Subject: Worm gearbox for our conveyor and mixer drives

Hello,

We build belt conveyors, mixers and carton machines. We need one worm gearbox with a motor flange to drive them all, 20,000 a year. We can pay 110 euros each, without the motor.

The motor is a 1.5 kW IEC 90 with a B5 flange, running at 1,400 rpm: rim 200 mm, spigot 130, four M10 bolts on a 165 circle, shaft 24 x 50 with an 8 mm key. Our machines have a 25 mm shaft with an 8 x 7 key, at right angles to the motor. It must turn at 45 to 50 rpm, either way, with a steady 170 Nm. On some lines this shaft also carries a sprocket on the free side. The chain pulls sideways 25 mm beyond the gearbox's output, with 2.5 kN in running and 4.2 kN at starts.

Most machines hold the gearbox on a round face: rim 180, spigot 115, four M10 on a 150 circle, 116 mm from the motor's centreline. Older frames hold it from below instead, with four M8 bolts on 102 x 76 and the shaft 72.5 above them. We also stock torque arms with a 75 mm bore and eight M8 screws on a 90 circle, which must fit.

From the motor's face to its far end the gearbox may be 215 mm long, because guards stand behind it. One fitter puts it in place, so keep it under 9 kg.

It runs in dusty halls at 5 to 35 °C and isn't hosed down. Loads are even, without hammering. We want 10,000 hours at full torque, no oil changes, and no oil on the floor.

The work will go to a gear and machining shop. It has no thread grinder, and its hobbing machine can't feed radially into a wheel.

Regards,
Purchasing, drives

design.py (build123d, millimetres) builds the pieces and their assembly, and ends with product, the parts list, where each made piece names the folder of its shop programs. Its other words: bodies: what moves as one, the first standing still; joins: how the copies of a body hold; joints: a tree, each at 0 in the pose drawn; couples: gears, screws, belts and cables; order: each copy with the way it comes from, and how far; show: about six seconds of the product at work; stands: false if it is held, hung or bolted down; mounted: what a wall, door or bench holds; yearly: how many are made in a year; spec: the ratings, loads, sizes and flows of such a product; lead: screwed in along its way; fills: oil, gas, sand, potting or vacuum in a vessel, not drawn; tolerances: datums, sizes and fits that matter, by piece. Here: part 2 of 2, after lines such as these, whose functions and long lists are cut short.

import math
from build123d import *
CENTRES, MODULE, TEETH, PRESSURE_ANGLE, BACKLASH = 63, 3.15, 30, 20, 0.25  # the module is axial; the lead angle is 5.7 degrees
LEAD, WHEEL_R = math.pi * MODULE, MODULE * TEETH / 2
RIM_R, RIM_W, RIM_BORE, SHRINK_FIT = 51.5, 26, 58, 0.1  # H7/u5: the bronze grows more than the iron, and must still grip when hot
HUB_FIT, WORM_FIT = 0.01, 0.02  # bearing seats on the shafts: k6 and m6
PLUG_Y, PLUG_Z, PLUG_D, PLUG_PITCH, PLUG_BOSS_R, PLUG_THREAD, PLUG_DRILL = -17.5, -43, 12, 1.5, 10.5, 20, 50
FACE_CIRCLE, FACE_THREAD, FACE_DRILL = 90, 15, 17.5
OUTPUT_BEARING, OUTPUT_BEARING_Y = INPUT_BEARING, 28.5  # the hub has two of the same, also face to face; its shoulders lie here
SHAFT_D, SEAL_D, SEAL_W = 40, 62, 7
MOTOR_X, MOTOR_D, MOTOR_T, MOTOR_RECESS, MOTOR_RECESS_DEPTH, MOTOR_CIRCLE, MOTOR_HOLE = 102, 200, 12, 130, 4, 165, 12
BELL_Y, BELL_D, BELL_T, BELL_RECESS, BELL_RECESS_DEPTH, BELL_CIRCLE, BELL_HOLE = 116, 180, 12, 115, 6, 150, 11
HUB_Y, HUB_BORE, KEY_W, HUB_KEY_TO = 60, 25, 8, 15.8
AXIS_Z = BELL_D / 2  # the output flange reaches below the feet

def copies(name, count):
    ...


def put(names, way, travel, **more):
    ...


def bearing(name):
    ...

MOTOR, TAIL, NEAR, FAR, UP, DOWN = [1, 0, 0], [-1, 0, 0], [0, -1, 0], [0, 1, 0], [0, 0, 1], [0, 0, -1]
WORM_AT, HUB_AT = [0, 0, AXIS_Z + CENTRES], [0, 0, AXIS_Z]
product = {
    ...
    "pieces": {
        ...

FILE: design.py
        "Oil plug": {"bought": "taper screw plug DIN906 M12x1.5, steel, hexagon socket 6", "material": "mild steel S235", "finish": "blackened steel", "grams": 6.9,
                     "threads": [{"male": True, "d": PLUG_D, "pitch": PLUG_PITCH, "taper": "1:16", "from": [0, 0, 0], "to": [0, 0, -10]}]},
        "Vent plug": {"bought": "gearbox vent valve plug M12x1.5 with sealing ring, opens at 0.15 bar, brass, hexagon 17", "material": "brass C360",
                      "finish": "brass", "grams": 16, "threads": [{"male": True, "d": PLUG_D, "pitch": PLUG_PITCH, "from": [0, 0, 0], "to": [0, 0, -8]}]},
    },
    "bodies": {
        "case": ["Housing-1"],
        "worm": ["Worm shaft-1", "Input bearing inner-1", "Tail bearing inner-1"],
        "wheel": ["Output hub-1", "Wheel rim-1", "Rim key-1", *copies("Output bearing inner", 2)],
    },
    # The rim is shrunk on hot, not pressed, and the circlip is sprung in with pliers
    "joins": [[a, b, "press"] for a, b in [
        ("Wheel rim-1", "Output hub-1"), ("Output bearing inner-1", "Output hub-1"), ("Output bearing inner-2", "Output hub-1"),
        ("Input bearing inner-1", "Worm shaft-1"), ("Tail bearing inner-1", "Worm shaft-1"),
        ("Lip seal-1", "Side cover-1"), ("Lip seal-2", "Housing-1"), ("Lip seal-3", "Motor flange-1"), ("End cap-1", "Housing-1")]]
    + [["Bore circlip-1", "Housing-1", "snap"]],
    "joints": [
        {"name": "input", "type": "hinge", "on": "case", "moves": "worm", "at": WORM_AT, "axis": MOTOR},
        {"name": "output", "type": "hinge", "on": "case", "moves": "wheel", "at": HUB_AT, "axis": FAR},
    ],
    "couples": [{"follows": "output", "drive": "input", "ratio": -1 / TEETH, "between": ["Wheel rim-1", "Worm shaft-1"]}],
    "order": [
        {"put": ["Housing-1"]},
        put("Output shim-2", NEAR, 100), put("Output bearing outer-2", NEAR, 100),
        {"group": "wheel set", "steps": [
            {"put": ["Output hub-1"]}, put("Rim key-1", DOWN, 12), put("Wheel rim-1", FAR, 80),
            put("Output bearing inner-1", NEAR, 35), put("Output bearing inner-2", FAR, 35)]},
        put("@wheel set", NEAR, 120),
        # The worm slides in above the wheel's teeth, is lowered into mesh and screwed home by one turn
        {"put": ["Worm shaft-1"], "path": [[LEAD, 0, 0], [0, 0, 7], [140, 0, 0]], "lead": LEAD, "at": WORM_AT},
        put(bearing("Input"), MOTOR, 55), put(bearing("Tail"), TAIL, 35),
        {"group": "flange set", "steps": [{"put": ["Motor flange-1"]}, put("Flange O-ring-1", TAIL, 10)]},
        put("@flange set", MOTOR, 35), put(copies("Motor flange screw", 4), MOTOR, 40),
        put("Tail shim-1", TAIL, 15), put("Bore circlip-1", TAIL, 15), put("End cap-1", TAIL, 12),
        {"group": "cover set", "steps": [{"put": ["Side cover-1"]}, put("Output shim-1", FAR, 30), put("Output bearing outer-1", FAR, 30),
                                         put("Cover O-ring-1", FAR, 8)]},
        put("@cover set", NEAR, 45), put(copies("Cover screw", 6), FAR, 100),
        put("Lip seal-1", NEAR, 15), put("Lip seal-2", FAR, 15), put("Lip seal-3", MOTOR, 15),
        put("Output flange-1", FAR, 20), put(copies("Output flange screw", 8), FAR, 80),
        put("Oil plug-1", MOTOR, 50), put("Vent plug-1", UP, 25),  # the vent follows the leak test and the measured fill of oil
    ],
    "tolerances": {  # on the sizes as drawn, these bands are u5 under the rim and k6 under the hub's bearings
        "Output hub": {"features": [{"at": [(RIM_BORE + SHRINK_FIT) / 2, 0, 0], "size": "h5"},
                                    *[{"at": [(SHAFT_D + HUB_FIT) / 2, 0, way * (OUTPUT_BEARING_Y + OUTPUT_BEARING[2] / 2)], "size": "js6"} for way in (-1, 1)]]},
        "Wheel rim": {"features": [{"at": [RIM_BORE / 2, 0, 0], "size": "H7"}]},
    },
    "show": [{"move": {"input": 180 * TEETH}, "seconds": 6, "steady": True}],
    "fills": [{"in": "Housing-1", "of": "synthetic gear oil VG 320", "litres": 0.38}],
    "stands": False,
    "mounted": ["Output flange-1"],  # or, with that flange off, the housing by its feet, top or tail end
    "spec": {
        "watts": 1300,  # taken in at 190 Nm and 1400 rpm, from the user's IEC 90L motor of 1.5 kW
        "size": [BELL_D / 2 + MOTOR_X, MOTOR_D / 2 + BELL_Y, BELL_D / 2 + CENTRES + MOTOR_D / 2],
        "grams": 7700,
        "mates": [["Motor flange-1", "IEC 90 B5 input"], ["Worm shaft-1", "keyed hub 24"], ["Output hub-1", "keyed hub 25"],
                  ["Output flange-1", f"PCD {BELL_CIRCLE}"], ["Side cover-1", f"PCD {FACE_CIRCLE}"]],
        # The radial load is rated at the middle of a plug-in shaft's end, 25 beyond the hub
        "loads": [{"joint": "output", "newton_metres": 190}, {"on": "Output hub-1", "newtons": 4800, "way": [0, 0, -1], "at": [0, -HUB_Y - 25, AXIS_Z]}],
    },
}
